Hand-over note: visit to a parts maker with deep tote racks

The customer needs a six-axis industrial robot arm on a floor pedestal, with a long fork that puts full totes into rack bays. Without the fork the same arm must handle heavy castings. People now do both jobs with hoists. We expect to sell 1,500 a year.

- Payload 150 kg at the flange; reach 3.20 m from the turning axis to the wrist centre.
- Ranges of the bare arm, foot to flange: ±170°, −65/+85°, −180/+70°, ±300°, ±130°, ±360°. Speeds: 100, 90, 90, 170, 120 and 190°/s.
- Tote: 50 kg full, 675 × 280 × 400 mm. Its body is 214 mm wide under a 256 mm rim, by which it hangs. Its centre must lie at least 1.0 m ahead of the flange.
- The wrist enters the bays: 420 mm wide at most, without hoses.
- Repeatability 0.1 mm at the flange.
- Tool flange to ISO 9409-1-160-11-M12.
- The arm's foot stands at least 0.7 m above the floor, to clear a conveyor guard.
- Whole station, without cabinet: 2.2 t at most, for the site's crane.
- Coolant mist and hosing down: motors, gears and electrics to IP67.
- The load must stay up when power fails. A person must be able to free each axis by hand control, one at a time (ISO 10218-1).
- It must still know its position after six months without mains.
- The existing cabinet supplies 400 V drives and 24 V.

The maker is a normal robot builder: machining, grinding, gear cutting, sheet metal, welding, painting and electronics in house, with outside suppliers for forgings, castings of every kind, extrusions, mouldings, rubber, springs, bearings and drives.

The designer's answer:

**Reach, and what it does to the shoulder**

I start with the links. The shoulder lies 320 mm ahead of axis 1, the lower arm is 1,280 mm, and the forearm runs 1,592.5 mm from a point 200 mm above the elbow. At the 85° limit of axis 2 the wrist centre reaches 320 + 1,280 cos 5° + √(1,592.5² + 200²) = 3,200 mm.

I estimate 105 kg for the wrist, 75 for the forearm, 230 for the elbow housing and 160 for the lower arm. Stretched out with 150 kg at the flange, these load the shoulder with about 12.6 kN m. A 35 N m servo through a 216:1 reducer gives 6.8 kN m rated, so the drive alone would have to nearly double. A counterweight that carries 8 kN m on a 0.6 m lever weighs 1,360 kg, which the crane limit rules out. I use a spring balancer.

It swings on the frame behind the shoulder and pulls an eye 190 mm from axis 2. Four nested coil springs total about 120 N/mm. They pull 19 kN with the arm upright and 43 kN at full lean, 200 mm further out. There the lever is 187 mm, so the balancer carries 8.0 kN m and leaves 4.6. The worst case lies at a middle lean with the forearm level. These masses leave about 5.8 kN m there; castings can come out heavier, so I allow for 6.7, still to be tested, and that is very close to the rating. The outer spring's shear stress peaks near 600 MPa, and the springs stay 40 mm clear of solid. From upright to full lean that stress swings up from about 260 MPa, so the springs' fatigue life has to be worked out before release.

**One arm plate, not a yoke**

A yoke round the shoulder would be stiffer, but its second leg would stand where motor 2 sits, and both legs would need aligned bearings. I put the lower arm on the right only. It then carries torsion, so it is a closed hollow casting, and the harness runs inside it.

Axes 1, 2, 3, 5 and 6 use bought cycloidal reducers with their own angular-contact bearings, so these joints need no other main bearing. In axis 5 a ball bearing in the far cheek gives a second support.

| Axis | Ratio | Motor speed needed / available, rpm | Rated torque, N m |
|---|---|---|---|
| 1 | 159 | 2,640 / 3,300 | 5,000 |
| 2 | 216 | 3,240 / 3,300 | 6,800 |
| 3 | 201 | 3,015 / 3,300 | 5,600 |
| 4 | 96 | 2,730 / 3,000 | 1,200 |
| 5 | 160 | 3,190 / 3,400 | 1,135 |
| 6 | 105 | 3,325 / 3,400 | 600 |

Axis 1 carries no weight torque, only inertia; its peak is 11,100 N m. Axis 3 must hold 9.81 × (150 × 1.79 + 105 × 1.59 + 75 × 0.48) = 4.6 kN m.

**A slim wrist with its motors inside**

Motors 5 and 6 could sit behind the elbow and drive through concentric shafts. Those shafts would be over 1.5 m long and would fill the cable way. Two 7.5 kg motors in the wrist add at most about 15 × 9.81 × 1.59 = 234 N m at axis 3, so they go there. Motor 5 lies across the housing. Three gears under the right cover lead to a flat reducer in that cheek. The width over both covers is 2 × (130 + 0.8 + 52) = 366 mm.

The forearm rolls on two tapered roller bearings, 160 × 220 and 140 × 190 mm. Three spur stages turn it. A hollow reducer would have less play, but of those I use only axis 1's is open right through, and it weighs 92 kg. I leave the flanks as hobbed and hardened, and set both slow meshes with eccentric sleeves to 0.03 mm at their tightest place. I estimate 1.5 to 3.7 minutes of arc at the forearm, which at worst is too much for the flange.

**The fork**

The tote's centre lies 1,155 mm ahead of the flange and 1,355 mm from axis 5. It asks 50 × 9.81 × 1.355 = 665 N m; fork and hand bring that to about 780, within axis 5's 1,135 and, held sideways, axis 4's 1,200. The full 150 kg out there would ask 2.0 kN m, so it is allowed only near the flange. The tote's centre hangs less than 0.2 m below axis 6, so that axis sees under 100 N m.

Two 30 × 110 × 3 mm aluminium boxes stand 220 mm apart, 3 mm clear of the tote's body on each side. At the root they see 50 × 9.81 × 1.07 / 2 = 262 N m each, or 13 MPa. Plate, deck and tips are laser-cut and welded to them. The fork is open in front, since a bar there would catch the tote's body and the fork couldn't draw back and leave the tote in a bay. A lip 12 mm high on each beam's tip stops the rim instead.

Free tips can spread. In a hard stop I allow for 2 g sideways, which puts 50 × 9.81 × 2 = 981 N on one beam. The rim lies 18 mm deep on each beam, or 15 on the far one once the tote has crossed its 3 mm of play. With a deck that ended 455 mm from the plate, the tip would give way about 16 mm and the far rim could drop. So the deck runs on to 735 mm, just behind the rim, and the tip gives way about 4 mm.

**Metal and process**

At 1,500 a year, patterns for sand casting make sense. Base, frame, lower arm, elbow housing, forearm and wrist housings are ductile iron. Weldments would need many seams round the same bearing seats, and aluminium would need thicker sections for equal stiffness. Castings ask for draft, cores and stock on machined faces; large seats are ground. The two wrist covers are alike, so 3,000 a year justify a gravity die in A356. Gears are 16MnCr5, hobbed and case-hardened. Pins and shafts are turned, and brackets and lids are laser-cut sheet. The pedestal is a rolled 12 mm shell between plates.

For an emergency stop I estimate 37 kN m of tilt at the foot. Eight M24 screws on a 400 mm radius then see at most 37 / (4 × 0.4) = 23 kN each. Polyurethane dampers end the travel of axes 2, 3 and 5; axes 4 and 6 have only the controller's limits. A replaceable steel pin stops axis 1 and bends in a crash.

I buy the motors with brakes and resolvers, and also reducers, bearings, seals, dampers, connectors, clamps and cables.

**Cables, boards and oil**

The cables enter behind the base and rise through a tube of 76 mm bore in axis 1. They twist 170° either way over 0.6 m, so they are torsion cable. The harness is clamped on the frame, climbs inside the lower arm, arches over the elbow and enters the hollow forearm from behind. Sealing plugs keep water out where it enters the board room and the forearm.

One board reads the resolvers and counts turns on a battery. The other releases the brakes through six buttons, each in a 16 mm well. Both hang on a cover with cable loops, so it opens 150 mm with everything plugged in. Each gearbox has its own oil; axis 6 fills and drains through a single plug.

**Assembly and service**

The pedestal is anchored first. Frame, reducer 1 and base are joined upside down, then hoisted onto it. Reducer 2, its motor and the lower arm follow. The elbow housing is built on the bench with its gear train, which is meshed sideways and lowered as one. Extension and wrist come next. The balancer is closed under a press and its rod jacked out until the eye is pinned. The harness goes in along the way, with the parts that hold its clamps, and is laid through axis 1 with that axis at zero. Oil, calibration and the fork come last. Every motor unscrews from outside or from under a cover, except motor 6, which comes out with its reducer and flange.

**Check against the brief**

- Reach 3.20 m: met, exactly at the limit of axis 2.
- Payload 150 kg: to be tested. Axis 2 has almost no margin at middle lean. If the weighed castings take it past 6.8 kN m, it needs a stronger balancer or motor.
- Speeds: met by motor speed. Ranges: the bare arm's stops allow them, 1 to 1.5° beyond on axes 1, 2, 3 and 5; axes 4 and 6 have none. That the harness follows axis 3 through its 250° isn't shown, so its length must be worked out at both ends. A hose to the fork narrows axes 4 to 6.
- Tote 50 kg, centre 1.0 m out: met, at 1,155 mm. Leaving it in a bay: met where it can stand on the bay's floor; the fork then sinks 20 mm, 8 more than its lips are high, and draws back under the rim.
- Wrist 420 mm: met, 366 mm.
- Repeatability 0.1 mm: missed at worst. With axis 5 bent square, 3.7 minutes over 200 mm is 0.2 mm when the load changes sides. Both slow meshes must be ground after hardening and set closer, in finer steps than the sleeves' present 0.03 mm a hole, since even 1.5 minutes is 0.09 mm; that adds cost, and the flange has to be measured. The play to grind them to has to be worked out first: the sleeves take up at most 0.11 of the last mesh's 0.15 mm, and gears 20 °C warmer than the housing take up another 0.02.
- Flange standard: met, with eleven M12 threads and a 12 mm pin hole on a 160 mm circle, round a 100 mm recess.
- Foot 0.7 m up: met, 810 mm.
- Mass 2.2 t: met. The design figure is 1,730 kg; adding up the pieces gives nearer 1,940, so the first one gets weighed.
- IP67: to be tested, with each gearbox at 0.2 bar. Hosing down needs a jet test too, which IP67 doesn't include. The sheet covers on foam are the doubtful places; if they leak, they get moulded seals. Base and lower arm drain instead.
- Load held without power: met. Brake 2 holds 70 × 216 = 15 kN m, enough even without the balancer; brakes 4 and 5 hold 1.9 kN m each against about 780 N m.
- Release one axis at a time: met by the buttons; ISO 10218-1 as a whole is to be assessed. On the cabinet's 24 V alone they would be dead in a power failure, and a trapped person would stay trapped. So I supply a 24 V, 7 Ah battery with its charger, to be fitted at the cabinet. It feeds the brake board and holds one brake open for 7 / 0.9 = 7.8 h. A diode keeps it off the rest of the cabinet, whose own release signals stay off, so that only the buttons open a brake.
- Position for six months: met, 7 Ah / 1 mA = 7,000 h, over nine months.
- 400 V and 24 V supply: the voltages match. The customer must still tell us whether the cabinet's drives give 18 A for motors 1 to 3, 8 A for motor 4 and 5 A for motors 5 and 6 (40, 20 and 13 A peak), and its 24 V rail 4.8 A.
- Yearly 1,500: the processes suit it; not costed.

**Open points**

The model that follows doesn't have these yet, and they hold up release:

- Ground gears and finer sleeve steps in axis 4.
- Ground gears in the wrist: the unground ones run at 16.7 m/s and may be loud.

One more trade-off: a bent stop pin comes out only with axis 1 turned to one set angle.

design.py (build123d, millimetres) builds the pieces and their assembly, and ends with product, the parts list, where each made piece names the folder of its shop programs. Its other words: bodies: what moves as one, the first standing still; joins: how the copies of a body hold; joints: a tree, each at 0 in the pose drawn; loops: pins that close a linkage; couples: gears, screws, belts and cables; springs: their two ends; cables: drawn only; order: each copy with the way it comes from, and how far; show: about six seconds of the product at work; stands: false if it is held, hung or bolted down; mounted: what a wall, door or bench holds; yearly: how many are made in a year; spec: the ratings, loads, sizes and flows of such a product; drives: what moves each axis; tools: tool points with their payload; tolerances: datums, sizes and fits that matter, by piece. Part 1 of 5:

FILE: design.py
"""Six-axis industrial robot, 150 kg at 3.20 m, on its pedestal with a tote fork."""
from collections import namedtuple
from functools import cache
from math import acos, atan2, cos, degrees, hypot, pi, radians, sin, sqrt, tan

from build123d import *


# ---------------------------------------------------------------- axes
PEDESTAL_H = 810
SHOULDER_X, SHOULDER_Z = 320, 780
LOWER_ARM, ELBOW_RISE, FOREARM, FLANGE_X = 1280, 200, 1592.5, 200
POSE = {1: 152, 2: 23, 3: 62.5, 4: 0, 5: -85.5, 6: 0}
RANGE = {1: (-170, 170), 2: (-65, 85), 3: (-180, 70), 4: (-300, 300), 5: (-130, 130), 6: (-360, 360)}
SPEED = {1: 100, 2: 90, 3: 90, 4: 170, 5: 120, 6: 190}
PAYLOAD_KG = 150
PIVOT_X, PIVOT_Y, PIVOT_Z = -349, -194, 638  # the balancer's trunnions on the frame
EYE_RADIUS, EYE_ANGLE = 190, 192  # its eye on the lower arm

# ---------------------------------------------------------------- shop practice
STOCK = 4  # on cast faces that are machined
DRAFT = 2  # ribs and bosses meet the cast walls without fillets
PLAY, PILOT_PLAY = 0.05, 0.02  # off a spigot; off the ground pilot of a motor, reducer or sleeve
SHIM_T = 1  # as drawn; each shim is chosen at assembly for the preload or play wanted
GASKET_T, GASKET_GAP = 1, 0.8
FOAM_T, FOAM_GAP = 2, 1.4  # closed-cell gaskets under the sheet covers
DOWEL_L, DOWEL_ROOM = 24, 0.2
PLUG_D, PLUG_L = 14, 10  # DIN 906 M14 x 1.5
LEAD_IN = 0.8
CAST_BREAK, PLATE_BREAK, BRUSHED_R = 1, 0.4, 0.4  # cut edges that a hand meets: chamfered on castings and plates, brushed round on sheet too large to tumble
DRILL_POINT, REAM_STOCK = 140, 0.15
FINE_PITCH = {14: 1.5, 30: 2}
PITCH = {3: 0.5, 4: 0.7, 5: 0.8, 6: 1, 8: 1.25, 10: 1.5, 12: 1.75, 16: 2, 20: 2.5, 24: 3, **FINE_PITCH}
CLEAR = {3: 3.4, 4: 4.5, 5: 5.5, 6: 6.6, 8: 9, 10: 11, 12: 13.5, 16: 17.5, 20: 22, 24: 28}
HEAD = {3: 5.5, 4: 7, 5: 8.5, 6: 10, 8: 13, 10: 16, 12: 18, 16: 24, 20: 30, 24: 36}
SOCKET = {3: 2.5, 4: 3, 5: 4, 6: 5, 8: 6, 10: 8, 12: 10, 16: 14, 20: 17, 24: 19}
KEY = {19: (6, 6, 3.5), 25: (8, 7, 4), 28: (8, 7, 4), 35: (10, 8, 5), 110: (12, 8, 5)}  # DIN 6885 by shaft: width, height, depth in the shaft

# Machined features. Each lies on a plane whose normal points out of the metal; "over" is the metal above that plane.
Seat = namedtuple("Seat", "plane d depth core fit over", defaults=(0, 0, False, STOCK + 1))
Land = namedtuple("Land", "plane w h over", defaults=(STOCK + 1,))
Holes = namedtuple("Holes", "plane spots d depth kind over", defaults=("drill", 0))
Keyseat = namedtuple("Keyseat", "plane length w depth")
BackFace = namedtuple("BackFace", "plane d gap bore")  # the two inner faces of a fork, cut through its bore; the plane lies on the far one
BackSeat = namedtuple("BackSeat", "plane d depth core")  # a seat that is cut from behind, through its floor; the plane lies on its mouth and looks in
Break = namedtuple("Break", "plane edge size", defaults=(CAST_BREAK,))  # a chamfer along the rim of a face; the edge runs round circles (u, v, r)
CENTRE = [(0, 0)]


# ---------------------------------------------------------------- planes, patterns and sketches
def top(z, x=0, y=0):
    return Plane((x, y, z), (1, 0, 0), (0, 0, 1))


def under(z, x=0, y=0):
    return Plane((x, y, z), (1, 0, 0), (0, 0, -1))


def right(y, x=0, z=0):
    return Plane((x, y, z), (1, 0, 0), (0, -1, 0))


def left(y, x=0, z=0):
    return Plane((x, y, z), (1, 0, 0), (0, 1, 0))


def front(x, y=0, z=0):
    return Plane((x, y, z), (0, 1, 0), (1, 0, 0))


def back(x, y=0, z=0):
    return Plane((x, y, z), (0, 1, 0), (-1, 0, 0))


def polar(r, angle, about=(0, 0)):
    return about[0] + r * cos(radians(angle)), about[1] + r * sin(radians(angle))


def circle_of(r, count, start=None):
    return [polar(r, (180 / count if start is None else start) + 360 * k / count) for k in range(count)]


def groups_of(r, groups, count, step, start=0):
    return [polar(r, start + 360 * g / groups + step * (k - (count - 1) / 2)) for g in range(groups) for k in range(count)]


def corners(w, h):
    return [(sx * w / 2, sy * h / 2) for sx, sy in ((1, 1), (-1, 1), (-1, -1), (1, -1))]


def flipped(spots):
    """The same spots, seen from the opposite face."""
    return [(u, -v) for u, v in spots]


def swung(circles, angle, about=(0, 0)):
    """Circles (u, v, r) turned by this angle and set about a point."""
    return [(*polar(hypot(u, v), angle + degrees(atan2(v, u)), about), r) for u, v, r in circles]


def radial(plane, r, angle):
    """The plane that touches a cylinder about this plane's normal."""
    return Plane(plane.from_local_coords(polar(r, angle)), plane.z_dir, plane.from_local_coords(polar(1, angle)) - plane.origin)


def tangents(circles, grow=0):
    """A taut band laid anticlockwise round circles (u, v, r), hollow where r is negative: start, middle and end of each arc."""
    rings = [(u, v, r + grow) for u, v, r in circles]
    normals = [degrees(atan2(b[1] - a[1], b[0] - a[0]) - acos((a[2] - b[2]) / hypot(b[0] - a[0], b[1] - a[1]))) for a, b in zip(rings, rings[1:] + rings[:1])]
    arcs = []
    for k, ring in enumerate(rings):
        sweep_angle = (normals[k] - normals[k - 1]) % 360 - (360 if ring[2] < 0 else 0)
        arcs.append([polar(ring[2], normals[k - 1] + sweep_angle * f, ring) for f in (0, 0.5, 1)])
    return arcs


def band(plane, circles, grow=0):
    """The sketch inside that band."""
    arcs = [[plane.from_local_coords(p) for p in arc] for arc in tangents(circles, grow)]
    return Face(Wire([e for a, b in zip(arcs, arcs[1:] + arcs[:1]) for e in (Edge.make_three_point_arc(*a), Edge.make_line(a[2], b[0]))]))


def oblong(u0, u1, v0, v1, r):
    return [(u0 + r, v0 + r, r), (u1 - r, v0 + r, r), (u1 - r, v1 - r, r), (u0 + r, v1 - r, r)]


def outline(plane, points):
    """A sketch through corners (u, v) or (u, v, fillet radius)."""
    ends = []
    for k, p in enumerate(points):
        before, here, after = (plane.from_local_coords(tuple(q[:2])) for q in (points[k - 1], p, points[(k + 1) % len(points)]))
        if len(p) == 2:
            ends.append([here])
            continue
        a, b = (before - here).normalized(), (after - here).normalized()
        half = acos(a.dot(b)) / 2
        ends.append([here + a * (p[2] / tan(half)), here + (a + b).normalized() * (p[2] / sin(half) - p[2]), here + b * (p[2] / tan(half))])
    edges = []
    for a, b in zip(ends, ends[1:] + ends[:1]):
        edges += [Edge.make_three_point_arc(*a)] if len(a) == 3 else []
        edges.append(Edge.make_line(a[-1], b[0]))
    return Face(Wire(edges))


# ---------------------------------------------------------------- features, called inside BuildPart
def revolved(profile, plane=Plane.XY, mode=Mode.ADD):
    """A profile of (radius, height[, fillet]) turned about the plane's normal."""
    revolve(outline(Plane(plane.origin, plane.x_dir, -plane.y_dir), profile), Axis(plane.origin, plane.z_dir), mode=mode)


def sleeve(outer, inner, z0, z1, plane=Plane.XY, mode=Mode.ADD):
    revolved([(inner / 2, z0), (outer / 2, z0), (outer / 2, z1), (inner / 2, z1)], plane, mode)


def boss(plane, d, length, edge=3, mode=Mode.ADD):
    """A drafted round boss whose crown lies on the plane."""
    revolved([(0, -length), (d / 2 + length * tan(radians(DRAFT)), -length), (d / 2, 0, edge), (0, 0)], plane, mode)


def prism(plane, points, height, mode=Mode.ADD):
    extrude(outline(plane, points), height, dir=plane.z_dir, mode=mode)


def plate(plane, circles, height, mode=Mode.ADD):
    extrude(band(plane, circles), height, dir=plane.z_dir, mode=mode)


def lofted(side, rows, mode=Mode.ADD):
    """A body through rows of (level, circles[, grow]) on the planes of one side."""
    loft([band(side(row[0]), *row[1:]) for row in rows], ruled=True, mode=mode)


def pad(plane, circles, length, edge=2, mode=Mode.ADD):
    """A drafted pad whose crown lies on the plane."""
    lofted(plane.offset, [(-length, circles, length * tan(radians(DRAFT))), (-edge, circles), (0, circles, -edge)], mode)


def pressed(d):
    """The shaft that is pressed into an H7 bore: larger by twice the bore's tolerance."""
    return round(d + 0.03 + d / 2200, 2)


def journal_for(bearing):
    """The ground seat of an inner ring: k5, or m6 from 100 up."""
    return bearing[0] + (0.01 if bearing[0] < 100 else 0.03)


def tap_drill(d):
    return round(d - PITCH[d], 2)


def drilled_depth(cut):
    """How deep the drill's full diameter goes."""
    return cut.depth + {"tap": 2.5 * PITCH.get(cut.d, 0), "ream": 2}.get(cut.kind, 0)


def hole_profile(cut):
    r, over, deep = cut.d / 2, cut.over + 0.5, drilled_depth(cut)
    if cut.kind.endswith(("flat", "through")):
        return [(0, over), (0, -deep), (r, -deep), (r, over)]
    core = {"tap": tap_drill(cut.d) / 2 if cut.d in PITCH else r, "ream": r - REAM_STOCK / 2}.get(cut.kind, r)
    step = [(core, -cut.depth), (r, -cut.depth)] if core < r else []
    point = core / tan(radians(DRILL_POINT / 2)) if core <= 12.5 else 0
    return [(0, over), (0, -deep - point), (core, -deep), *step, (r, over)]


def spun(profile):
    return Solid.revolve(outline(Plane.XZ, profile), 360, Axis.Z)


def cutters(cut):
    """The room that a machined feature takes."""
    if isinstance(cut, Holes):
        drill = spun(hole_profile(cut))
        return [Pos(*spot) * drill for spot in cut.spots]
    if isinstance(cut, Land):
        return [Solid.extrude(outline(Plane.XY, corners(cut.w, cut.h)), (0, 0, cut.over))]
    if isinstance(cut, BackSeat):
        return [Rot(180, 0, 0) * room for room in cutters(Seat(*cut, True, 1))]
    if isinstance(cut, BackFace):
        return [spun([(0, 0), (cut.d / 2, 0), (cut.d / 2, cut.gap), (0, cut.gap)])]
    if isinstance(cut, Keyseat):
        return [Solid.extrude(band(top(-cut.depth), key_outline(cut.length, cut.w)), (0, 0, cut.depth + 1))]
    if isinstance(cut, Break):
        low, high = -cut.size - 0.5, 0.5
        room, kept = (Solid.extrude(profile_of(top(z), [(u, v, r + grow) for u, v, r in cut.edge]), (0, 0, high - z)) for z, grow in ((low + 0.1, 1), (low - 1, 0.5)))
        return [room.cut(kept.chamfer(high - low, None, kept.edges().group_by(Axis.Z)[-1]))]
    r = cut.d / 2
    mouth = [(r, -LEAD_IN), (r + LEAD_IN + 0.3, 0.3), (r, 0.3)] if cut.fit else []
    return [spun([(cut.core / 2, cut.over), (cut.core / 2, -cut.depth), (r, -cut.depth), *mouth, (r, cut.over)])]


def machine(cuts):
    """Takes the machined features off the part being built; those that lie apart go together."""
    batches = []
    for room in (cut.plane.location * room for cut in cuts for room in cutters(cut)):
        box = room.bounding_box(optimal=False)
        batch = next((b for b in batches if all(max(*(box.min - other.max), *(other.min - box.max)) > 0 for _, other in b)), None)
        if batch is None:
            batches.append(batch := [])
        batch.append((room, box))
    for batch in batches:
        add([room for room, _ in batch], mode=Mode.SUBTRACT)


def gauge_seat(plane, depth=9, kind="ream flat"):
    """Each joint has a seat on either link. They line up at the axis's zero: by eye to set the turn count, with gauge pins to calibrate"""
    return Holes(plane, CENTRE, 8, depth, kind, 2)


def key_outline(length, w):
    return [(s * (length - w) / 2, 0, w / 2) for s in (-1, 1)]


def machined(blank, cuts):
    with BuildPart() as part:
        add(blank)
        machine(cuts)
    return part.part


# ---------------------------------------------------------------- bought drives
Motor = namedtuple("Motor", "frame body length flange spigot cord circle screw shaft shaft_l rotor")
MAIN_MOTOR = Motor(176, 170, 300, 18, 107, 3, 200, 12, 28, 68, 96)
ROLL_MOTOR = Motor(130, 124, 240, 12, 95, 3, 145, 8, 19, 56, 70)
WRIST_MOTOR = Motor(100, 98, 200, 8, 80, 2, 115, 6, 19, 40, 56)
SPIGOT_L, SHAFT_SHOULDER, PROUD = 7, 8, 0.5
END_SCREW = {19: 6, 28: 10}  # DIN 332 D, by shaft

# Cycloidal reducers, measured from the carrier's face: the case's flange lies from f0 to f1 and its O-ring at "ring"; "pin" is the carrier's dowel.
Reducer = namedtuple("Reducer", "carrier body flange length f0 f1 ring cord bore case_screw case_spots out_screw out_spots pin ratio")
REDUCER = {
    1: Reducer(330, 380, 456, 164, 122, 152, 158, 4, 111, 12, circle_of(210, 20), 16, circle_of(140, 16), [(140, 0)], 35.6),
    2: Reducer(280, 320, 384, 150, 65, 95, 105, 4, 48, 12, circle_of(176, 24), 16, groups_of(122, 4, 6, 13, 32), [polar(122, 77)], 216),
    3: Reducer(232, 272, 326, 135, 50, 80, 90, 3.53, 48, 12, circle_of(150, 20), 16, groups_of(94, 3, 5, 18, 90), [polar(94, 30)], 201),
    5: Reducer(150, 184, 222, 62, 46, 58, 39, 2, 31, 8, circle_of(102, 12), 10, groups_of(60, 3, 3, 19, 60), [(60, 0)], 105),
    6: Reducer(112, 136, 170, 62, 20, 37, 43, 2, 31, 8, groups_of(77, 4, 3, 15, 45), 10, groups_of(40, 3, 3, 30, 60), [(40, 0)], 105),
}
CARRIER_PIN_D, CARRIER_PIN_ROOM = 10, 0.4  # the ground seat centres a link, the screws' friction drives it, and the dowel only clocks it

# Spur gears, each thinned by half the play of its mesh
Gear = namedtuple("Gear", "module teeth width thinned", defaults=(0.08,))
PINION_1, CENTRE_GEAR = Gear(2.5, 22, 36), Gear(2.5, 98, 30)
PINION_4, FIRST_WHEEL = Gear(1.5, 24, 22), Gear(1.5, 96, 18)
# The two slow meshes of axis 4 are cut with a play of 0.05 module, more than the 0.06 by which the quench's run-out swings it.
# Their eccentric sleeves then close each to 0.03 at its tightest place, which leaves the forearm 1.5 to 3.7 minutes of arc.
CUT_PLAY = 0.05
SECOND_PINION, SECOND_WHEEL = (Gear(2, teeth, width, 2 * CUT_PLAY / 2) for teeth, width in ((17, 34), (88, 26)))
THIRD_PINION, ROLL_WHEEL = (Gear(3, teeth, width, 3 * CUT_PLAY / 2) for teeth, width in ((17, 50), (79, 44)))
PINION_5, IDLER, WHEEL_5 = Gear(2, 50, 14), Gear(2, 76, 14), Gear(2, 76, 14)
PRESSURE_ANGLE = 20


def centres(a, b):
    return a.module * (a.teeth + b.teeth) / 2


def motor_seat(plane, motor, face, wall, core):
    """The face, spigot bore and four threads that take a motor."""
    return [Seat(plane, face, core=core), Seat(plane, motor.spigot, wall, core, True),
            Holes(plane, circle_of(motor.circle / 2, 4), motor.screw, 1.5 * motor.screw + 3, "tap")]


def carrier_pin(plane, axis):
    """The hole for the dowel that clocks a link on a reducer's carrier."""
    return Holes(plane, REDUCER[axis].pin, CARRIER_PIN_D, DOWEL_L / 2 + 1, "ream")


# ---------------------------------------------------------------- end stops of axes 2 and 3
# A lug on the lower arm meets a damper, which lies against a cast abutment; its screws carry none of the blow
Stop = namedtuple("Stop", "centre radius y angle way")
DAMPER_W, DAMPER_T, DAMPER_PLATE, DAMPER_SCREWS = 46, 30, 6, [(-12, 0), (12, 0)]
LUG_ANGLE, OVERRUN, STOP_CORNER = 10, 1.5, 6  # half the lug; from the end of the range to the damper


def end_stops(centre, radius, y, *ends):
    """ends: where the lug points at either end of the range, anticlockwise."""
    return [Stop(centre, radius, y, angle + way * (LUG_ANGLE + OVERRUN), way) for angle, way in zip(ends, (-1, 1))]


def stop_flank(radius, offset):
    return [(radius + s * DAMPER_W / 2, offset, STOP_CORNER) for s in (-1, 1)]


def stop_lug(radius, angle):
    return swung(stop_flank(radius, STOP_CORNER), angle - LUG_ANGLE) + swung(stop_flank(radius, -STOP_CORNER), angle + LUG_ANGLE)[::-1]


def damper_seat(stop):
    return radial(right(stop.y, *polar(stop.radius, stop.angle, stop.centre)), -DAMPER_T, stop.angle - 90 * stop.way)


def abutment(stop, face, root):
    """The block behind a damper, on a lobe that lies between two levels."""
    block = [*stop_flank(stop.radius, DAMPER_T + STOP_CORNER), (stop.radius - 2, 88, 12), (stop.radius - 38, 96, STOP_CORNER)]
    lobe = [(0.6 * stop.radius, 40, 70), *[(u, v, r + 2) for u, v, r in block[1:3]]]
    for circles, y0, y1 in ((lobe, face, root), (block, stop.y - DAMPER_W / 2 - 3, root - 8)):
        cheek(right, y0, y1, swung([(u, v * stop.way, r) for u, v, r in circles][::stop.way], stop.angle, stop.centre), 3)


# ---------------------------------------------------------------- base
BASE_TOP, BASE_SEAT, BASE_WEB, SKIRT_Z = 274, 125, 97, 3
BASE_SKIN = [(0, SKIRT_Z), (372, SKIRT_Z), (367, 114, 10), (330, 126, 20), (274, 150, 20), (264, 198, 10), (248, 216, 30), (244, BASE_TOP, 3), (0, BASE_TOP)]
# The inside of the base
BASE_ROOM = [(0, -40), (358, -40), (353, 102, 10), (256, 145, 14), (190, BASE_WEB - STOCK, 20), (39, BASE_WEB - STOCK), (39, BASE_SEAT + 5), (200, BASE_SEAT + 5, 10), (246, 165, 20),
             (246, 192, 20), (233, 212, 20), (233, BASE_TOP + 40), (0, BASE_TOP + 40)]
CROTCH_R, FEED_PAD_D = 258, 64  # web, skirt and neck meet in a heavy ring, which is fed through pads between the feet
FEED_PADS = [polar(CROTCH_R, a) for a in (-90, 0, 90)]
FOOT_ANGLES, FOOT_T, FOOT_TIP, FOOT_HALF = (45, 135, 225, 315), 36, 522, 110
FOOT = [(300, -FOOT_HALF + 14, 14), (450, -FOOT_HALF + 14, 14), (FOOT_TIP - 26, 0, 26), (450, FOOT_HALF - 14, 14), (300, FOOT_HALF - 14, 14)]
FOOT_SOLE = [(u, v, r + 1.3) for u, v, r in FOOT]  # wider by its draft
FOOT_HOOD = [(10, oblong(280, 452, -108, 108, 12)), (52, oblong(280, 416, -107, 107, 12)), (118, oblong(280, 384, -105, 105, 18)), (130, oblong(280, 368, -98, 98, 18))]
FOOT_POCKET = [(FOOT_T + 2, oblong(360, 600, -88, 88, 16)), (FOOT_T + 8, oblong(354, 600, -93, 93, 20)), (140, oblong(349, 600, -95, 95, 20))]
FOOT_SCREWS = groups_of(400, 4, 2, 15, 45)
BASE_PIN_RADIUS, BASE_PIN_D, BASE_PIN_SHANK = 368, 20, 16  # one round and one flattened pin locate the base
RIB_COUNT = 32
RIB = [(122, 338, 15), (192, 294, 9)]  # height, reach, half width
NOSE_X, NOSE_HALF, NOSE_H = -430, 202, 186
NOSE_SCREWS = [(u, v) for u in (-194, 194) for v in (-50, 50)]
STOP_RADIUS, STOP_PIN_D = 305, 45
STOP_LUG = oblong(-STOP_RADIUS - 28, -240, -24, 24, 8)
# One gap between the ribs is wider, so that the stop pin drops into it and slides out
PIN_WAY_Z, PIN_WAY = 145, swung([(STOP_RADIUS + out, 0, STOP_PIN_D / 2 + 3) for out in (0, 30)], 180 / RIB_COUNT - 90)
TUBE_1_D = 85
HOOD_SCREWS = [(x, y) for x in (-408, -362) for y in (-150, 150)]
BASE_PLUGS = [polar(312, a) for a in (16.9, 84.4)]  # blanked threads for stops that narrow the range
BASE_PLUG_Z = 164
DRAIN_1, EARTH_SCREW = [(56, 0)], [(-75, 60)]  # under the web
BOND_SCREW = Plane((-392, NOSE_HALF + 2.5, 111), (1, 0, 0), (0, *polar(1, DRAFT)))  # for the cell's earth strap
GAUGE_1_ANGLE, GAUGE_1_OFF = 160, 12  # a seat on either side of the slit between base and frame
WELL_DRAINS, WELL_DRAIN_D = circle_of(180, 4), 14  # what comes in by that slit leaves 11 under the reducer's seal
# The harness is clamped on a shelf behind the sockets, which so take neither pull nor twist
CLAMP_SCREWS = [(-20, 0), (20, 0)]
BASE_CLAMP, BASE_CLAMP_GRIP = Plane((-285, -70, 22), (0, 1, 0), (0, 0, 1)), 18
BASE_SHELF = oblong(-380, BASE_CLAMP.origin.X + 20, BASE_CLAMP.origin.Y - 62, BASE_CLAMP.origin.Y + 62, 12)
BASE_CUTS = [
    *[Land(under(0, *polar(385, a)), 290, 290) for a in FOOT_ANGLES], *[Break(under(0), swung(FOOT_SOLE, a)) for a in FOOT_ANGLES],
    Seat(under(BASE_WEB), 320, core=70), Seat(under(BASE_WEB), TUBE_1_D, 36, 70, True),
    Holes(under(BASE_WEB), REDUCER[1].out_spots, CLEAR[16], 36),
    Holes(under(BASE_WEB), DRAIN_1, PLUG_D, 34, "tap through"), Holes(under(BASE_WEB), EARTH_SCREW, 8, 14, "tap"),
    Holes(under(0), FOOT_SCREWS, CLEAR[24], FOOT_T + 6, "flat"),
    Holes(under(0), circle_of(486, 4) + circle_of(452, 4, 47.5), 16, FOOT_T + 4),
    Holes(under(0), flipped(circle_of(BASE_PIN_RADIUS, 2, FOOT_ANGLES[0])), BASE_PIN_D, 20, "ream"),
    *[Holes(under(0, BASE_CLAMP.origin.X, BASE_CLAMP.origin.Y), [spot[::-1] for spot in CLAMP_SCREWS], *hole)
      for hole in ((12, BASE_CLAMP.origin.Z - BASE_CLAMP_GRIP, "flat"), (CLEAR[6], BASE_CLAMP.origin.Z + 2))],
    Seat(top(BASE_SEAT + 5), REDUCER[1].carrier, 5, 70, True, 1), carrier_pin(top(BASE_SEAT), 1),
    Holes(top(BASE_SEAT + 5), WELL_DRAINS, WELL_DRAIN_D, 40),
    Holes(top(FOOT_T + 2), FOOT_SCREWS, 45, 2, "flat"),
    Holes(top(BASE_PLUG_Z), BASE_PLUGS, 16, 16, "tap"), Holes(top(NOSE_H), HOOD_SCREWS, 6, 17, "tap through"),
]
BASE_JIG = [
    Holes(back(NOSE_X, 0, NOSE_H / 2), NOSE_SCREWS, 6, 14, "tap"), Holes(BOND_SCREW, CENTRE, 6, 12, "tap"),
    gauge_seat(radial(top(BASE_TOP - GAUGE_1_OFF), 245, GAUGE_1_ANGLE), 7),
]


@cache
def base_skin():
    with BuildPart() as foot:
        lofted(top, [(-STOCK, FOOT, 1), (SKIRT_Z, FOOT, 1.5), (FOOT_T - 1, FOOT), (FOOT_T + 2, FOOT, -3)])
        lofted(top, FOOT_HOOD)
    with BuildPart() as pocket:
        lofted(top, FOOT_POCKET)
    with BuildPart() as rib:
        loft([outline(top(z), [(255, -half), (reach, -half), (reach, half), (255, half)]) for z, reach, half in RIB], ruled=True)
    with BuildPart() as skin:
        revolved(BASE_SKIN)
        with PolarLocations(0, RIB_COUNT):
            add(rib.part)
        lofted(top, [(PIN_WAY_Z, PIN_WAY), (RIB[-1][0] + 8, PIN_WAY, 2)], Mode.SUBTRACT)
        with PolarLocations(0, 4, FOOT_ANGLES[0]):
            add(foot.part)
            add(pocket.part, mode=Mode.SUBTRACT)
        pad(top(NOSE_H), oblong(NOSE_X - 20, -170, -NOSE_HALF, NOSE_HALF, 6), NOSE_H - SKIRT_Z, 3)
        prism(back(NOSE_X), corners(2 * NOSE_HALF + 20, 3 * NOSE_H), 40, Mode.SUBTRACT)
        pad(top(256), STOP_LUG, 80, 4)
        for spot in BASE_PLUGS:
            boss(top(BASE_PLUG_Z, *spot), 42, 44)
    return skin.part


@cache
def base_room():
    with BuildPart() as backing:
        plate(top(-50), oblong(334, 420, -107, 107, 28), 200)
    with BuildPart() as nose:
        plate(front(NOSE_X - 50), oblong(-184, 184, 18, NOSE_H - 16, 12), 270)
        sleeve(548, 0, 0, BASE_TOP, mode=Mode.SUBTRACT)
    with BuildPart() as room:
        revolved(BASE_ROOM)
        with PolarLocations(0, 4, FOOT_ANGLES[0]):
            add(backing.part, mode=Mode.SUBTRACT)
        add(nose.part)
        plate(top(BASE_CLAMP.origin.Z), BASE_SHELF, -70, Mode.SUBTRACT)
        for spot in FEED_PADS:
            boss(under(BASE_WEB, *spot), FEED_PAD_D, 48, mode=Mode.SUBTRACT)
    return room.part


def cored(skin, *rooms):
    with BuildPart() as casting:
        add(skin)
        for room in rooms:
            add(room, mode=Mode.SUBTRACT)
    return casting.part


def make_base():
    return machined(cored(base_skin(), base_room()), BASE_CUTS + BASE_JIG)


# ---------------------------------------------------------------- frame
FRAME_FACE = BASE_SEAT + REDUCER[1].f1
DECK, DECK_T, DRUM_R = 402, 16, 243
MOTOR_1_ANGLE = 112
MOTOR_1_AT = polar(centres(PINION_1, CENTRE_GEAR), MOTOR_1_ANGLE)
MOTOR_1_SEAT = Plane((*MOTOR_1_AT, DECK + 5), (*polar(1, MOTOR_1_ANGLE + 90), 0), (0, 0, 1))
TUB = [(FRAME_FACE + 4, [(-150, -172, 30), (-40, -218, 30), (90, -120, 30), (90, 130, 30), (-20, 205, 30), (-150, 140, 30), (-185, 0, 30)]),
       (340, [(-188, -255, 30), (-40, -268, 30), (170, -150, 30), (190, 140, 30), (-10, 228, 30), (-165, 175, 30), (-218, 10, 30)]),
       (DECK - 6, [(-245, -335, 30), (-50, -318, 30), (262, -205, 30), (285, 150, 30), (0, 250, 30), (-180, 210, 30), (-252, 20, 30)])]
HUB_Y = -125  # the lower arm's face on reducer 2
TOWER_Y = HUB_Y + REDUCER[2].f1
TOWER_R, MOTOR_2_Y, MOTOR_2_BOSS_R = 204, 72, 122
TOWER = [(DECK - 30, oblong(75, 295, -105, 165, 40)), (440, oblong(75, 338, -105, 165, 40)), (550, oblong(82, 412, -75, 165, 40)),
         (616, oblong(95, 502, -22, 110, 36)), (654, oblong(100, 509, -21, 70, 30)), (740, oblong(112, 521, -20, 40, 24))]
# The tower stands over the oil room on a shelf that clears the centre gear and deepens toward the drum's wall, which leads its load into the flange
DRUM_WALL, SHELF_T, SHELF_RIM_T = 30, 26, 50
SHELF_Z = DECK - SHELF_RIM_T
TOWER_SHELF = [(SHELF_Z - 12, oblong(110, 320, -240, 240, 20)), (DECK - DECK_T + 1, oblong(10, 320, -260, 260, 20))]
SHELF_VAULT = [(0, SHELF_Z - 20), (DRUM_R - DRUM_WALL + 2, SHELF_Z - 20), (DRUM_R - DRUM_WALL + 2, SHELF_Z, 12), (182, SHELF_Z, 20), (135, DECK - SHELF_T, 20), (60, DECK - SHELF_T), (60, DECK), (0, DECK)]
# The room for the boards and its hatch on the far side
TOWER_ROOM = [(DECK + 4, oblong(91, 298, -89, 149, 28)), (440, oblong(91, 318, -89, 149, 28)), (550, oblong(98, 388, -58, 149, 28)), (610, oblong(111, 470, -10, 97, 24)),
              (640, oblong(115, 487, -7, 64, 18))]
TOWER_BACKING = [(0, TOWER_Y - 50), (210, TOWER_Y - 50), (210, TOWER_Y + 14, 8), (192, 8, 8), (174, 22, 8), (174, 180), (0, 180)]  # the wall between the boards and the reducer
HATCH = left(174, 205, 488)
HATCH_W, HATCH_H = 230, 156
HATCH_OPENING = oblong(-HATCH_W / 2 + 22, HATCH_W / 2 - 22, -HATCH_H / 2 + 20, HATCH_H / 2 - 20, 8)
HATCH_SCREWS = [(u, v) for u in (-103, -34, 34, 103) for v in (-68, 68)] + [(-103, 0), (103, 0)]
CRADLE_GAP, CRADLE_T, CRADLE_R = 201, 48, 56
CRADLE = [(PIVOT_X, PIVOT_Z, CRADLE_R), (-290, 462, 18), (-178, 456, 12)]
FAR_CRADLE = [(PIVOT_X, PIVOT_Z, CRADLE_R), (-244, 400, 18), (-145, 400, 12)]
# The haunch carries half the balancer's pull into the tub. It is deep on its inner side, and runs out up the cradle's arm
HAUNCH = [(DECK - 20, oblong(-262, -60, -335, -215, 20)), (DECK + 4, oblong(-282, -95, -386, -255, 20)), (452, oblong(-299, -160, -434, -340, 16)),
          (480, oblong(-316, -182, -432, -376, 16)), (525, oblong(-340, -214, -430, -398, 12))]
CRADLE_Y = PIVOT_Y - CRADLE_GAP - CRADLE_T
CRADLE_FACES = [right(CRADLE_Y, PIVOT_X, PIVOT_Z), left(PIVOT_Y + CRADLE_GAP + CRADLE_T, PIVOT_X, PIVOT_Z)]
CRADLE_BOSSES = [(-331, 562), (-279, 562), (-309, 500), (-257, 500)]  # threads for fork-lift pockets
# Each pivot shaft is pressed through its cradle arm, and locked by a set screw in its groove
PIVOT_SEAT_D, PIVOT_GROOVE_D, PIVOT_CAP_D, PIVOT_CAP_DEPTH = 81, 76, 85, 5  # the bearing passes through the seat
PIVOT_SEAT_L = CRADLE_T - PIVOT_CAP_DEPTH
PIVOT_LOCKS = [top(PIVOT_Z + CRADLE_R, PIVOT_X, PIVOT_Y + s * (CRADLE_GAP + PIVOT_SEAT_L / 2)) for s in (-1, 1)]
DAMPER_2_RADIUS, LUG_2_Y = 240, TOWER_Y - 14
STOPS_2 = end_stops((SHOULDER_X, SHOULDER_Z), DAMPER_2_RADIUS, LUG_2_Y - 25, 90 - RANGE[2][1], 90 - RANGE[2][0])
GAUGE_2 = (84, 210)
TOWER_EYE = top(SHOULDER_Z + TOWER_R + 22, SHOULDER_X, 3)  # the casting stands on this pad to be milled; it takes an M20 eye bolt
TOWER_FACE, MOTOR_2_SEAT = right(TOWER_Y, SHOULDER_X, SHOULDER_Z), left(MOTOR_2_Y, SHOULDER_X, SHOULDER_Z)
# In a crash the stop pin bends and is replaced. Its socket is the stronger of the two, and rises into the board room
STOP_PIN_Z, STOP_PIN_DEPTH, STOP_PIN_FLAT = 331, 78, 20
STOP_BOSS_R, STOP_ROOF = 42, top(STOP_PIN_Z + STOP_PIN_DEPTH + 13, STOP_RADIUS)
STOP_BOSS = [(STOP_RADIUS, -8, STOP_BOSS_R), (STOP_RADIUS, 8, STOP_BOSS_R), (220, 0, 52)]
# The boss is cored in its socket and from the oil room
STOP_CORE_D, STOP_POCKET = 32, [(STOP_PIN_Z + 20, oblong(110, 254, -26, 26, 12)), (DECK - SHELF_T + 2, oblong(110, 260, -32, 32, 12))]
STOP_SCREW = front(STOP_RADIUS + STOP_PIN_FLAT + 16, 0, STOP_PIN_Z + 30)
FRAME_REST = left(284, -20, 372)  # the casting lies on this pad in its fixture, and the far fork-lift pocket is screwed to it
TUBE_1_SEAL, TUBE_1_SEAL_Z = (TUBE_1_D, 100, 9), 380  # it goes in from above, with its lip toward the oil
HARNESS_FOOT, HARNESS_FOOT_SCREWS = top(DECK + 4, 70, -262), [(-22, 0), (22, 0)]
# Oil: the filler of axis 1, and the filler, level plug and drain of axis 2
FILLER_1 = top(DECK + 4, -185, 75)
TOWER_PLUGS, TOWER_PLUG_Y = [(0, -148), (148, 0)], 62
DRAIN_2 = left(84, *polar(148, -58, (SHOULDER_X, SHOULDER_Z)))
# Cables enter the board room through two sealing plugs in bored holes: outer face, diameter, length and holes
Entry = namedtuple("Entry", "plane d length holes")
HARNESS_ENTRY = Entry(right(-42, 222, 474), 40, 12, ((0, 0, 18),))
LEAD_ENTRY = Entry(back(76, 35, 500), 50, 18, ((9, -10, 9), (-9, 10, 9), (-11, -10, 8), (9, 6, 8)))
# The six cables that rise through axis 1: angle in the tube and diameter. A plug over the tube's mouth grips them clear of its edge, and roofs the seal
RISER_R, RISERS = 24, ((300, 18), (240, 18), (185, 16), (135, 14), (30, 9), (85, 9))
TUBE_ENTRY = Entry(top(MOTOR_1_SEAT.origin.Z), TUBE_1_SEAL[1], 14, tuple((*polar(RISER_R, angle), d) for angle, d in RISERS))
FRAME_JIG = [
    Holes(HARNESS_FOOT, HARNESS_FOOT_SCREWS, 8, 16, "tap"), Holes(STOP_SCREW.offset(7.5), CENTRE, 10, 24, "tap through"),
    Holes(FILLER_1, CENTRE, PLUG_D, DECK_T + 5, "tap through"), Holes(DRAIN_2, CENTRE, PLUG_D, 52, "tap through"),
    Holes(LEAD_ENTRY.plane, CENTRE, LEAD_ENTRY.d, LEAD_ENTRY.length + 6, "flat"),
    Holes(right(-105, 240, DECK + 9), CENTRE, 8, 20),  # drains the cable window
    Holes(TOWER_EYE, CENTRE, 20, 31, "tap"), Holes(FRAME_REST, corners(64, 26), 12, 22, "tap"),
    gauge_seat(radial(top(FRAME_FACE + GAUGE_1_OFF), DRUM_R + 0.5, GAUGE_1_ANGLE), 7),
    *[Holes(lock, CENTRE, 8, 17, "tap through") for lock in PIVOT_LOCKS],
    *[Holes(damper_seat(stop), DAMPER_SCREWS, 6, 13, "tap") for stop in STOPS_2],
]
FRAME_CUTS = [
    Seat(under(FRAME_FACE), 2 * DRUM_R + 10, core=360, over=STOCK + 1), Seat(under(FRAME_FACE), REDUCER[1].body, 14, 360, True),
    Holes(under(FRAME_FACE), REDUCER[1].case_spots, 12, 23, "tap"), Break(under(FRAME_FACE), [(0, 0, DRUM_R)]),
    Holes(under(STOP_PIN_Z), [(STOP_RADIUS, 0)], STOP_PIN_D, STOP_PIN_DEPTH, "flat"),
    *motor_seat(MOTOR_1_SEAT, MAIN_MOTOR, 224, 34, 96),
    Seat(under(TUBE_1_SEAL_Z - 5), TUBE_1_D + 7, 6, 76, over=2), BackSeat(under(MOTOR_1_SEAT.origin.Z), TUBE_ENTRY.d, MOTOR_1_SEAT.origin.Z - TUBE_1_SEAL_Z, 76),
    Seat(TOWER_FACE.offset(STOCK), 2 * TOWER_R - 14, core=350, over=30), Seat(TOWER_FACE, 2 * TOWER_R - 14, core=300), Seat(TOWER_FACE, REDUCER[2].body, 58, 300, True),
    Holes(TOWER_FACE, REDUCER[2].case_spots, 12, 23, "tap"),
    gauge_seat(right(TOWER_Y, SHOULDER_X + GAUGE_2[0], SHOULDER_Z + GAUGE_2[1]), 25, "ream through"),
    Seat(HARNESS_ENTRY.plane, HARNESS_ENTRY.d, HARNESS_ENTRY.length + 1, HARNESS_ENTRY.d - 2 * STOCK, True, 1),
    *motor_seat(MOTOR_2_SEAT, MAIN_MOTOR, 250, 36, 96), Break(MOTOR_2_SEAT, [(0, 0, MOTOR_2_BOSS_R + 1.3)]),
    Holes(left(TOWER_PLUG_Y, SHOULDER_X, SHOULDER_Z), TOWER_PLUGS, PLUG_D, 30, "tap through"),
    Land(HATCH, HATCH_W + 16, HATCH_H + 10), Holes(HATCH, HATCH_SCREWS, 6, 13, "tap"),
    *[cut for face in CRADLE_FACES for cut in (Seat(face, PIVOT_CAP_D, PIVOT_CAP_DEPTH, 0, True, 1), Seat(face.offset(-PIVOT_CAP_DEPTH), PIVOT_SEAT_D, PIVOT_SEAT_L + 1, 0, True, 1))],
    Holes(right(CRADLE_Y - 5), CRADLE_BOSSES, 12, 24, "tap"),
]


def cheek(side, y0, y1, circles, edge=7):
    """A plate with straight flanks and broken edges, from y0 to y1."""
    way = 1 if y1 > y0 else -1
    lofted(side, [(y0, circles, -edge), (y0 + way * edge * 0.3, circles, -edge * 0.4), (y0 + way * edge, circles), (y1 - way * edge, circles), (y1 - way * edge * 0.3, circles, -edge * 0.4), (y1, circles, -edge)])


@cache
def frame_skin():
    with BuildPart() as skin:
        revolved([(0, FRAME_FACE - STOCK), (DRUM_R, FRAME_FACE - STOCK), (DRUM_R + 3, DECK - 10), (0, DECK - 10)])
        lofted(top, [*TUB, (DECK, TUB[-1][1], -5)])
        lofted(top, HAUNCH)
        cheek(right, CRADLE_Y, CRADLE_Y + CRADLE_T, CRADLE)
        cheek(right, PIVOT_Y + CRADLE_GAP, PIVOT_Y + CRADLE_GAP + CRADLE_T, FAR_CRADLE)
        pad(top(438), oblong(-270, -248, -360, 20, 8), 40, 4)  # rib between the cradle's arms
        for spot in CRADLE_BOSSES:
            boss(right(CRADLE_Y - 5, *spot), 28, 12, 2)
        pad(right(CRADLE_Y - 3), [(*spot, 6) for spot in CRADLE_BOSSES[2:]], 6, 1)
        lofted(top, TOWER)
        ring = left(0, SHOULDER_X, SHOULDER_Z)
        revolved([(0, TOWER_Y - STOCK), (TOWER_R, TOWER_Y - STOCK, 4), (TOWER_R + 1, 14, 8), (180, 30, 12), (174, 52, 14), (128, 56, 6), (MOTOR_2_BOSS_R, MOTOR_2_Y + STOCK), (0, MOTOR_2_Y + STOCK)], ring)
        for stop in STOPS_2:
            abutment(stop, TOWER_Y - STOCK + 1, 8)
        cheek(right, TOWER_Y, TOWER_Y + 24, [(SHOULDER_X + f * GAUGE_2[0], SHOULDER_Z + f * GAUGE_2[1], r) for f, r in ((1, 14), (0.85, 24))], 3)
        for spot in flipped(TOWER_PLUGS):
            boss(left(TOWER_PLUG_Y, SHOULDER_X + spot[0], SHOULDER_Z + spot[1]), 34, 20)
        boss(DRAIN_2, 30, 36)
        boss(FILLER_1, 34, 12)
        pad(HATCH.offset(STOCK), oblong(-HATCH_W / 2 - 2, HATCH_W / 2 + 2, -HATCH_H / 2 - 2, HATCH_H / 2 + 2, 16), 44)
        boss(MOTOR_1_SEAT.offset(STOCK), 221, 20)
        boss(TUBE_ENTRY.plane, 128, 16, 2)
        pad(HARNESS_FOOT, oblong(-42, 42, -22, 22, 10), 14)
        pad(FRAME_REST, oblong(-50, 50, -26, 26, 8), 50)
        pad(TOWER_EYE, oblong(-52, 52, -31, 31, 10), 52)
        boss(LEAD_ENTRY.plane, LEAD_ENTRY.d + 22, 10)
        pad(under(STOP_PIN_Z), STOP_BOSS, 135, 4)
    return skin.part


@cache
def frame_rooms():
    with BuildPart() as shelf:
        lofted(top, TOWER_SHELF)
        revolved(SHELF_VAULT, mode=Mode.SUBTRACT)
    with BuildPart() as oil_room:
        revolved([(0, FRAME_FACE - 50), (184, FRAME_FACE - 50), (186, FRAME_FACE + 34, 6), (DRUM_R - DRUM_WALL, FRAME_FACE + 40, 10), (DRUM_R - DRUM_WALL + 1, DECK - DECK_T, 10),
                  (66, DECK - DECK_T), (62, TUBE_1_SEAL_Z - 5), (41, TUBE_1_SEAL_Z - 5), (40, DECK + 45), (0, DECK + 45)])
        add(shelf.part, mode=Mode.SUBTRACT)
        wing = [(330, [(-178, -205, 20), (-45, -228, 20), (-45, -100, 20), (-190, -60, 20)]), (DECK - DECK_T, [(-225, -310, 20), (-50, -300, 20), (-20, -100, 20), (-232, -40, 20)])]
        lofted(top, wing)
        lofted(top, STOP_POCKET)
        for spot in circle_of(MAIN_MOTOR.circle / 2, 4):
            boss(Plane(MOTOR_1_SEAT.from_local_coords((*spot, -34)), z_dir=(0, 0, -1)), 30, 16, mode=Mode.SUBTRACT)
        boss(MOTOR_1_SEAT.offset(40), 96, 80)
    with BuildPart() as reducer_room:
        revolved([(0, TOWER_Y - 50), (156, TOWER_Y - 50), (156, 38, 8), (50, 40), (50, MOTOR_2_Y + 40), (0, MOTOR_2_Y + 40)], left(0, SHOULDER_X, SHOULDER_Z))
    with BuildPart() as board_room:
        lofted(top, TOWER_ROOM)
        revolved(TOWER_BACKING, left(0, SHOULDER_X, SHOULDER_Z), Mode.SUBTRACT)
        boss(STOP_ROOF, 2 * STOP_BOSS_R, 24, 6, Mode.SUBTRACT)
        plate(HATCH.offset(-60), HATCH_OPENING, 100)
        plate(right(-40), [(205, 455, 26), (272, 455, 26), (285, 512, 26), (205, 512, 26)], 100)  # cable window
        prism(HARNESS_ENTRY.plane, corners(600, 400), -HARNESS_ENTRY.length, Mode.SUBTRACT)  # the wall behind it
        for entry in (HARNESS_ENTRY, LEAD_ENTRY):
            sleeve(entry.d - 2 * STOCK, 0, -30, 20, entry.plane)
    with BuildPart() as socket:
        boss(top(STOP_PIN_Z + STOP_PIN_DEPTH - STOCK, STOP_RADIUS), STOP_CORE_D, STOP_PIN_DEPTH + 10)
    return oil_room.part, reducer_room.part, board_room.part, socket.part


def make_frame():
    return machined(cored(frame_skin(), *frame_rooms()), FRAME_CUTS + FRAME_JIG)


# ---------------------------------------------------------------- lower arm
ARM_PARTING, ARM_OUTER, ARM_WALL = -250, -335, 11
ELBOW_Y = -220  # the lower arm's face on reducer 3
ARM_EDGE = [(0, 0, 189), (-64, 200, 300), (-203, 900, 400), (8, LOWER_ARM, 143), (268, 900, 400), (-400, 330, -300)]
ARM_CROWN = [(40, 20, 125), (-60, 230, 250), (-252, 900, 400), (58, LOWER_ARM - 20, 52), (305, 900, 300), (-265, 340, -300)]
ARM_ROWS = [(HUB_Y - 8, ARM_EDGE, -42), (-150, ARM_EDGE, -18), (-180, ARM_EDGE, -4), (ARM_PARTING, ARM_EDGE, 0), (-268, ARM_EDGE, -1), (-279, ARM_EDGE, -8), (ARM_OUTER + 3, ARM_CROWN, 8), (ARM_OUTER, ARM_CROWN, -3)]
# The arm's hollow and its wall
ARM_ROOM = [(HUB_Y - 20, ARM_EDGE, -48), (-182, ARM_EDGE, -16), (-268, ARM_EDGE, -13), (ARM_OUTER + ARM_WALL, ARM_CROWN, -6)]
ARM_WAIST = [(-100, -300), (-100, 150), (-134, 330, 400), (-168, 800, 900), (-192, 1030, 200), (ELBOW_Y - 4, 1125, 60), (ELBOW_Y - 4, 1500), (-296, 1500), (-300, 1230, 200), (-345, 990), (-345, -300)]
ARM_ROOM_WAIST = [(-110, -300), (-110, 150), (-145, 330, 400), (-179, 800, 900), (-211, 1020, 200), (-243, 1112, 40), (-243, 1150), (-254, 1165), (-254, 1215), (-291, 1215), (-334, 990), (-334, -300)]
SHOULDER_RING, SHOULDER_RING_Y, SHOULDER_FLOOR = (12, -6, 168), -342, -270
ELBOW_RING, ELBOW_RING_Y, ELBOW_FLOOR = (6, LOWER_ARM, 133), -308, -252
RING_WALL = 12
EYE_AT = polar(EYE_RADIUS, EYE_ANGLE)
EYE_D, EYE_W, EYE_PIN_D, CLEVIS_GAP, EAR_Y = 104, 48, 40, 60, -262
EAR = [(*EYE_AT, 46), (-90, -60, 90), (-90, 30, 80)]
CLEVIS_SLOT = [(-330, -240, 20), (-124, -240, 20), (EYE_AT[0] - 2, EYE_AT[1], 57), (-205, 130, 20), (-330, 130, 20)]
# Each cheek has a pad round the pin, faced in the set-up that bores it; the pad's slope leads the eye in
CLEVIS_PAD_D, CLEVIS_PAD_H, CLEVIS_STOCK = 54, 3, 3
CLEVIS_CORE = CLEVIS_GAP + 2 * CLEVIS_PAD_H
DAMPER_3_RADIUS, LUG_3_Y, GAUGE_3 = 203, -150, (-14, -188)
ARM_PADS = [[(49, 265), (56, 291)], [(143, 262), (150, 286)]]  # threads for dress-pack brackets
# Two harness clamps lie inside the crown, screwed from outside
ARM_CLAMPS, ARM_CLAMP_Y = [(76, 591), (80, 1022)], ARM_OUTER + ARM_WALL + 3
ARM_STUDS = [(0, 192), (126, 800), (22, 1030)]
ARM_NIB = right(-294, -100, 1146)  # a small cast pad on the slope behind the elbow
HUB_D, ELBOW_HUB_D = 304, 256

ARM_CUTS = [
    Seat(left(HUB_Y + 5), 320, core=190), Seat(left(HUB_Y + 5), REDUCER[2].carrier, 5, 190, True), Break(left(HUB_Y + 5), [(0, 0, HUB_D / 2)]),
    Seat(left(ELBOW_Y + 4, 0, LOWER_ARM), 272, core=120), Seat(left(ELBOW_Y + 4, 0, LOWER_ARM), REDUCER[3].carrier, 4, 120, True),
    Break(left(ELBOW_Y + 4, 0, LOWER_ARM), [(0, 0, ELBOW_HUB_D / 2)]),
    Holes(left(HUB_Y), REDUCER[2].out_spots, CLEAR[16], HUB_Y - SHOULDER_FLOOR + 4),
    Holes(left(ELBOW_Y, 0, LOWER_ARM), REDUCER[3].out_spots, CLEAR[16], ELBOW_Y - ELBOW_FLOOR + 4),
    carrier_pin(left(HUB_Y), 2), carrier_pin(left(ELBOW_Y, 0, LOWER_ARM), 3),
    gauge_seat(left(HUB_Y - 8, *GAUGE_2), 12, "ream"), gauge_seat(left(LUG_3_Y, GAUGE_3[0], LOWER_ARM + GAUGE_3[1]), 12, "ream"),
    Holes(left(LUG_2_Y, 0, DAMPER_2_RADIUS), CENTRE, 12, 22, "tap"), Holes(left(LUG_3_Y, 8, LOWER_ARM - DAMPER_3_RADIUS), CENTRE, 12, 22, "tap"),  # for lifting eyes
    Holes(right(SHOULDER_FLOOR), flipped(REDUCER[2].out_spots), 26, 8, "flat"),
    Holes(right(ELBOW_FLOOR, 0, LOWER_ARM), flipped(REDUCER[3].out_spots), 26, 5, "flat"),
    Holes(right(EAR_Y), [EYE_AT], 50, 4, "flat", 32), Holes(left(HUB_Y - 5), flipped([EYE_AT]), 54, 2, "flat"),
    Holes(left(HUB_Y - 5), flipped([EYE_AT]), EYE_PIN_D, 133, "ream through"), BackFace(left(PIVOT_Y - CLEVIS_GAP / 2, *EYE_AT), CLEVIS_PAD_D + 4, CLEVIS_GAP, EYE_PIN_D),
    Holes(right(ARM_OUTER - 6), [spot for pair in ARM_PADS for spot in pair] + ARM_STUDS, 8, 9, "tap"),
    *[Holes(right(ARM_OUTER - 6, *spot), CLAMP_SCREWS, *hole) for spot in ARM_CLAMPS for hole in ((12, 2, "flat"), (CLEAR[6], 22))],
]


@cache
def lower_arm_skin():
    with BuildPart() as skin:
        lofted(right, ARM_ROWS)
        prism(front(-400), ARM_WAIST, 800, Mode.INTERSECT)
        for (x, z, r), y in ((SHOULDER_RING, SHOULDER_RING_Y), (ELBOW_RING, ELBOW_RING_Y)):
            boss(right(y, x, z), 2 * r, ARM_PARTING - y - 4, 6)
        boss(left(HUB_Y + 5 + STOCK), HUB_D, 50)
        boss(left(ELBOW_Y + 4 + STOCK, 0, LOWER_ARM), ELBOW_HUB_D, 30)
        lofted(right, [(EAR_Y, EAR, -5), (EAR_Y + 4, EAR, -0.5), (ARM_PARTING, EAR), (HUB_Y - 10, EAR, -3), (HUB_Y - 5, EAR, -8)])
        pad(left(LUG_2_Y), stop_lug(DAMPER_2_RADIUS, -90), 100)
        pad(left(LUG_3_Y, 0, LOWER_ARM), stop_lug(DAMPER_3_RADIUS, 90), 80)
        for spot in ARM_CLAMPS:
            pad(right(ARM_OUTER - 6, *spot), [(*screw, 14) for screw in CLAMP_SCREWS], 16)
        for pair in ARM_PADS:
            pad(right(ARM_OUTER - 6), [(*spot, 14) for spot in pair], 16)
        for spot in ARM_STUDS:
            boss(right(ARM_OUTER - 6, *spot), 26, 20, 2)
        pad(ARM_NIB, [(0, -14, 8), (0, 14, 8)], 10)
    return skin.part


@cache
def lower_arm_rooms():
    with BuildPart() as room:
        lofted(right, ARM_ROOM)
        prism(front(-400), ARM_ROOM_WAIST, 800, Mode.INTERSECT)
        sleeve(276, 0, 100, -SHOULDER_FLOOR, right(0), Mode.SUBTRACT)  # the spool round the screws
        prism(right(SHOULDER_FLOOR + 14), [(-260, -260), (260, -260), (260, 220), (0, 0), (-260, 10)], 100, Mode.SUBTRACT)
        prism(right(-100), [(-260, -220), (-80, -220), (-80, -100), (-110, 60), (-260, 130)], 250, Mode.SUBTRACT)  # backing of the clevis
        pad(right(HUB_Y - 36), oblong(-150, 200, 20, 320, 40), 30, 12, Mode.SUBTRACT)  # backing of the stop lug
        for spot in ARM_CLAMPS:
            pad(left(ARM_CLAMP_Y, *spot), oblong(-42, 42, -17, 17, 6), 10, mode=Mode.SUBTRACT)
        for (x, z, r), floor in ((SHOULDER_RING, SHOULDER_FLOOR), (ELBOW_RING, ELBOW_FLOOR)):
            revolved([(0, 0), (r - RING_WALL - 2, 0, 4), (r - RING_WALL + 1, 100), (0, 100)], right(floor, x, z))
    with BuildPart() as hub_pocket:
        revolved([(0, SHOULDER_FLOOR + 14), (100, SHOULDER_FLOOR + 14, 12), (105, HUB_Y + 40), (0, HUB_Y + 40)], left(0))
    with BuildPart() as elbow_pocket:
        revolved([(0, ELBOW_FLOOR + 14), (68, ELBOW_FLOOR + 14, 8), (72, ELBOW_Y + 40), (0, ELBOW_Y + 40)], left(0, 0, LOWER_ARM))
    with BuildPart() as slot:
        plate(right(PIVOT_Y + CLEVIS_CORE / 2), CLEVIS_SLOT, CLEVIS_CORE)
        r = CLEVIS_PAD_D / 2
        for face in (left(PIVOT_Y - CLEVIS_GAP / 2, *EYE_AT), right(PIVOT_Y + CLEVIS_GAP / 2, *EYE_AT)):
            revolved([(0, -CLEVIS_PAD_H), (r + 2 * CLEVIS_PAD_H, -CLEVIS_PAD_H), (r - 2 * CLEVIS_STOCK, CLEVIS_STOCK), (0, CLEVIS_STOCK)], face, Mode.SUBTRACT)
    return room.part, slot.part, hub_pocket.part, elbow_pocket.part


def make_lower_arm():
    return machined(cored(lower_arm_skin(), *lower_arm_rooms()), ARM_CUTS)


# ---------------------------------------------------------------- balancer housing, along x from its trunnions
CAN_R, CAN_WALL, CAN_REAR, CAN_FLANGE_R, CAN_NOSE = 172, 11, -134, 191, 432
OUTER_SEAT, MIDDLE_SEAT, INNER_SEAT, CORE_SEAT = 371, 383, 392, 398
GUIDE_X, GUIDE_FRONT, GUIDE_D, ROD_D = 286, 383, 50, 36
CAN_SKIN = [(0, CAN_REAR - STOCK), (CAN_FLANGE_R, CAN_REAR - STOCK), (CAN_FLANGE_R, -102, 6), (CAN_R, -88, 10), (CAN_R, 376, 16), (128, 394, 30), (104, 404, 30), (62, 414, 10), (56, CAN_NOSE, 4), (0, CAN_NOSE)]
# The spring seats and the boss for the guide tube
CAN_ROOM = [(0, CAN_REAR - 70), (CAN_R - CAN_WALL, CAN_REAR - 70), (CAN_R - CAN_WALL, OUTER_SEAT - 40), (157, OUTER_SEAT - 16), (156, OUTER_SEAT, 2), (122, OUTER_SEAT, 2), (121, MIDDLE_SEAT, 2),
            (94, MIDDLE_SEAT, 2), (93, INNER_SEAT, 2), (71, INNER_SEAT, 2), (70, CORE_SEAT, 2), (50, CORE_SEAT, 4), (42, 355, 20), (40, GUIDE_X), (20, GUIDE_X), (20, CAN_NOSE + 60), (0, CAN_NOSE + 60)]
PIVOT_BEARING, TRUNNION_Y, PIVOT_FLOAT = (40, 80, 28), CRADLE_GAP - 3, 0.5
TRUNNIONS = [right(-TRUNNION_Y), left(TRUNNION_Y)]
CAN_SCREWS = circle_of(177, 8)
LIFT_LUG, LIFT_HOLE = [(88, 160, 8), (150, 160, 8), (130, 194, 9), (102, 198, 9)], (116, 187)
LIFT_PAD = oblong(44, 170, 150, CAN_R + 3, 8)
CAN_CUTS = [
    Seat(back(CAN_REAR), 2 * CAN_FLANGE_R + 8, core=310), Seat(back(CAN_REAR), 328, 8, 310, True), Holes(back(CAN_REAR), CAN_SCREWS, 10, 22, "tap"),
    *[Break(face, [(0, 0, CRADLE_R)]) for face in TRUNNIONS],
    Seat(front(CAN_NOSE), 76, CAN_NOSE - GUIDE_FRONT, over=1), Holes(front(GUIDE_FRONT), CENTRE, GUIDE_D, GUIDE_FRONT - GUIDE_X + 2, "ream through"),
    *[cut for face in TRUNNIONS for cut in (
        Seat(face, 2 * CRADLE_R + 10), Seat(face, PIVOT_BEARING[1], PIVOT_BEARING[2] + PIVOT_FLOAT, 0, True), Seat(face.offset(-PIVOT_BEARING[2] - PIVOT_FLOAT), 68, 1, over=1))],
    Holes(right(-12), [LIFT_HOLE], 14, 26, "flat"),
]
CAN_LID_Z, CAN_LID_SCREWS = 31, circle_of(51, 4)  # over the opening for the press
CAN_JACKS = circle_of(47, 4, 0)  # under the lid, for four M12 x 70 screws that push on the piston and hold the rod out, 5.5 kN each
CAN_COVER = [(30, 16), (100, 14, 20), (150, 8, 4), (152, -6), (168, -6), (168.5, -STOCK), (CAN_FLANGE_R, -STOCK), (CAN_FLANGE_R - 0.5, 20, 3), (150, 20, 20), (70, 26, 10), (64, CAN_LID_Z + 2, 3), (31, CAN_LID_Z + 2)]
CAN_COVER_CUTS = [
    Seat(under(0), 2 * CAN_FLANGE_R + 40, core=328 - 2 * PLAY, over=8.5), Holes(under(0), CAN_SCREWS, CLEAR[10], 22),
    Holes(top(20), CAN_SCREWS, 18, 4, "flat"), Seat(top(CAN_LID_Z), 140, core=50, over=2.5), Holes(top(CAN_LID_Z), CAN_LID_SCREWS, 6, 16, "tap through"),
    Holes(top(CAN_LID_Z), CAN_JACKS, 12, 17, "tap through"),
]


@cache
def balancer_housing_skin():
    with BuildPart() as skin:
        revolved(CAN_SKIN, front(0))
        for face in TRUNNIONS:
            revolved([(0, -44), (CRADLE_R + 2, -44), (CRADLE_R, STOCK, 3), (36, STOCK), (34, -22, 4), (0, -22)], face)
        lofted(right, [(-38, LIFT_PAD, -4), (-35, LIFT_PAD, -1.3), (0, LIFT_PAD), (35, LIFT_PAD, -1.3), (38, LIFT_PAD, -4)])
        lofted(right, [(-11, LIFT_LUG, -3), (-8, LIFT_LUG, -0.4), (0, LIFT_LUG), (8, LIFT_LUG, -0.4), (11, LIFT_LUG, -3)])
    return skin.part


@cache
def balancer_housing_room():
    with BuildPart() as room:
        revolved(CAN_ROOM, front(0))
    return room.part


def make_balancer_housing():
    return machined(cored(balancer_housing_skin(), balancer_housing_room()), CAN_CUTS)


@cache
def balancer_cover_skin():
    with BuildPart() as skin:
        revolved(CAN_COVER)
    return skin.part


def make_balancer_cover():
    return machined(balancer_cover_skin(), CAN_COVER_CUTS)


# ---------------------------------------------------------------- arm housing, on the forearm's axis above axis 3
HOUSING_FRONT, CASE_FRONT, CASE_FLOOR, CASE_SPLIT = 250, -125, -155, -242
# The bearings (ISO 355 sizes) and the three-stage gear case of axis 4
FRONT_BEARING, REAR_BEARING, FOREARM_SEAL = (160, 220, 38), (140, 190, 32), (180, 220, 15)
FRONT_BEARING_X = 194
THIRD_BEARING, SECOND_BEARING = (30, 62, 17.25), (20, 47, 15.25)
THIRD_ANGLE, SECOND_ANGLE = -38, 36
THIRD_AT = polar(centres(THIRD_PINION, ROLL_WHEEL), THIRD_ANGLE)
SECOND_AT = polar(centres(SECOND_PINION, SECOND_WHEEL), SECOND_ANGLE, THIRD_AT)
# Each pinion shaft runs in two eccentric sleeves. Both are turned to the same index hole and pinned there: one hole closes the mesh by 0.03
LayShaft = namedtuple("LayShaft", "at bearing sleeve throw")
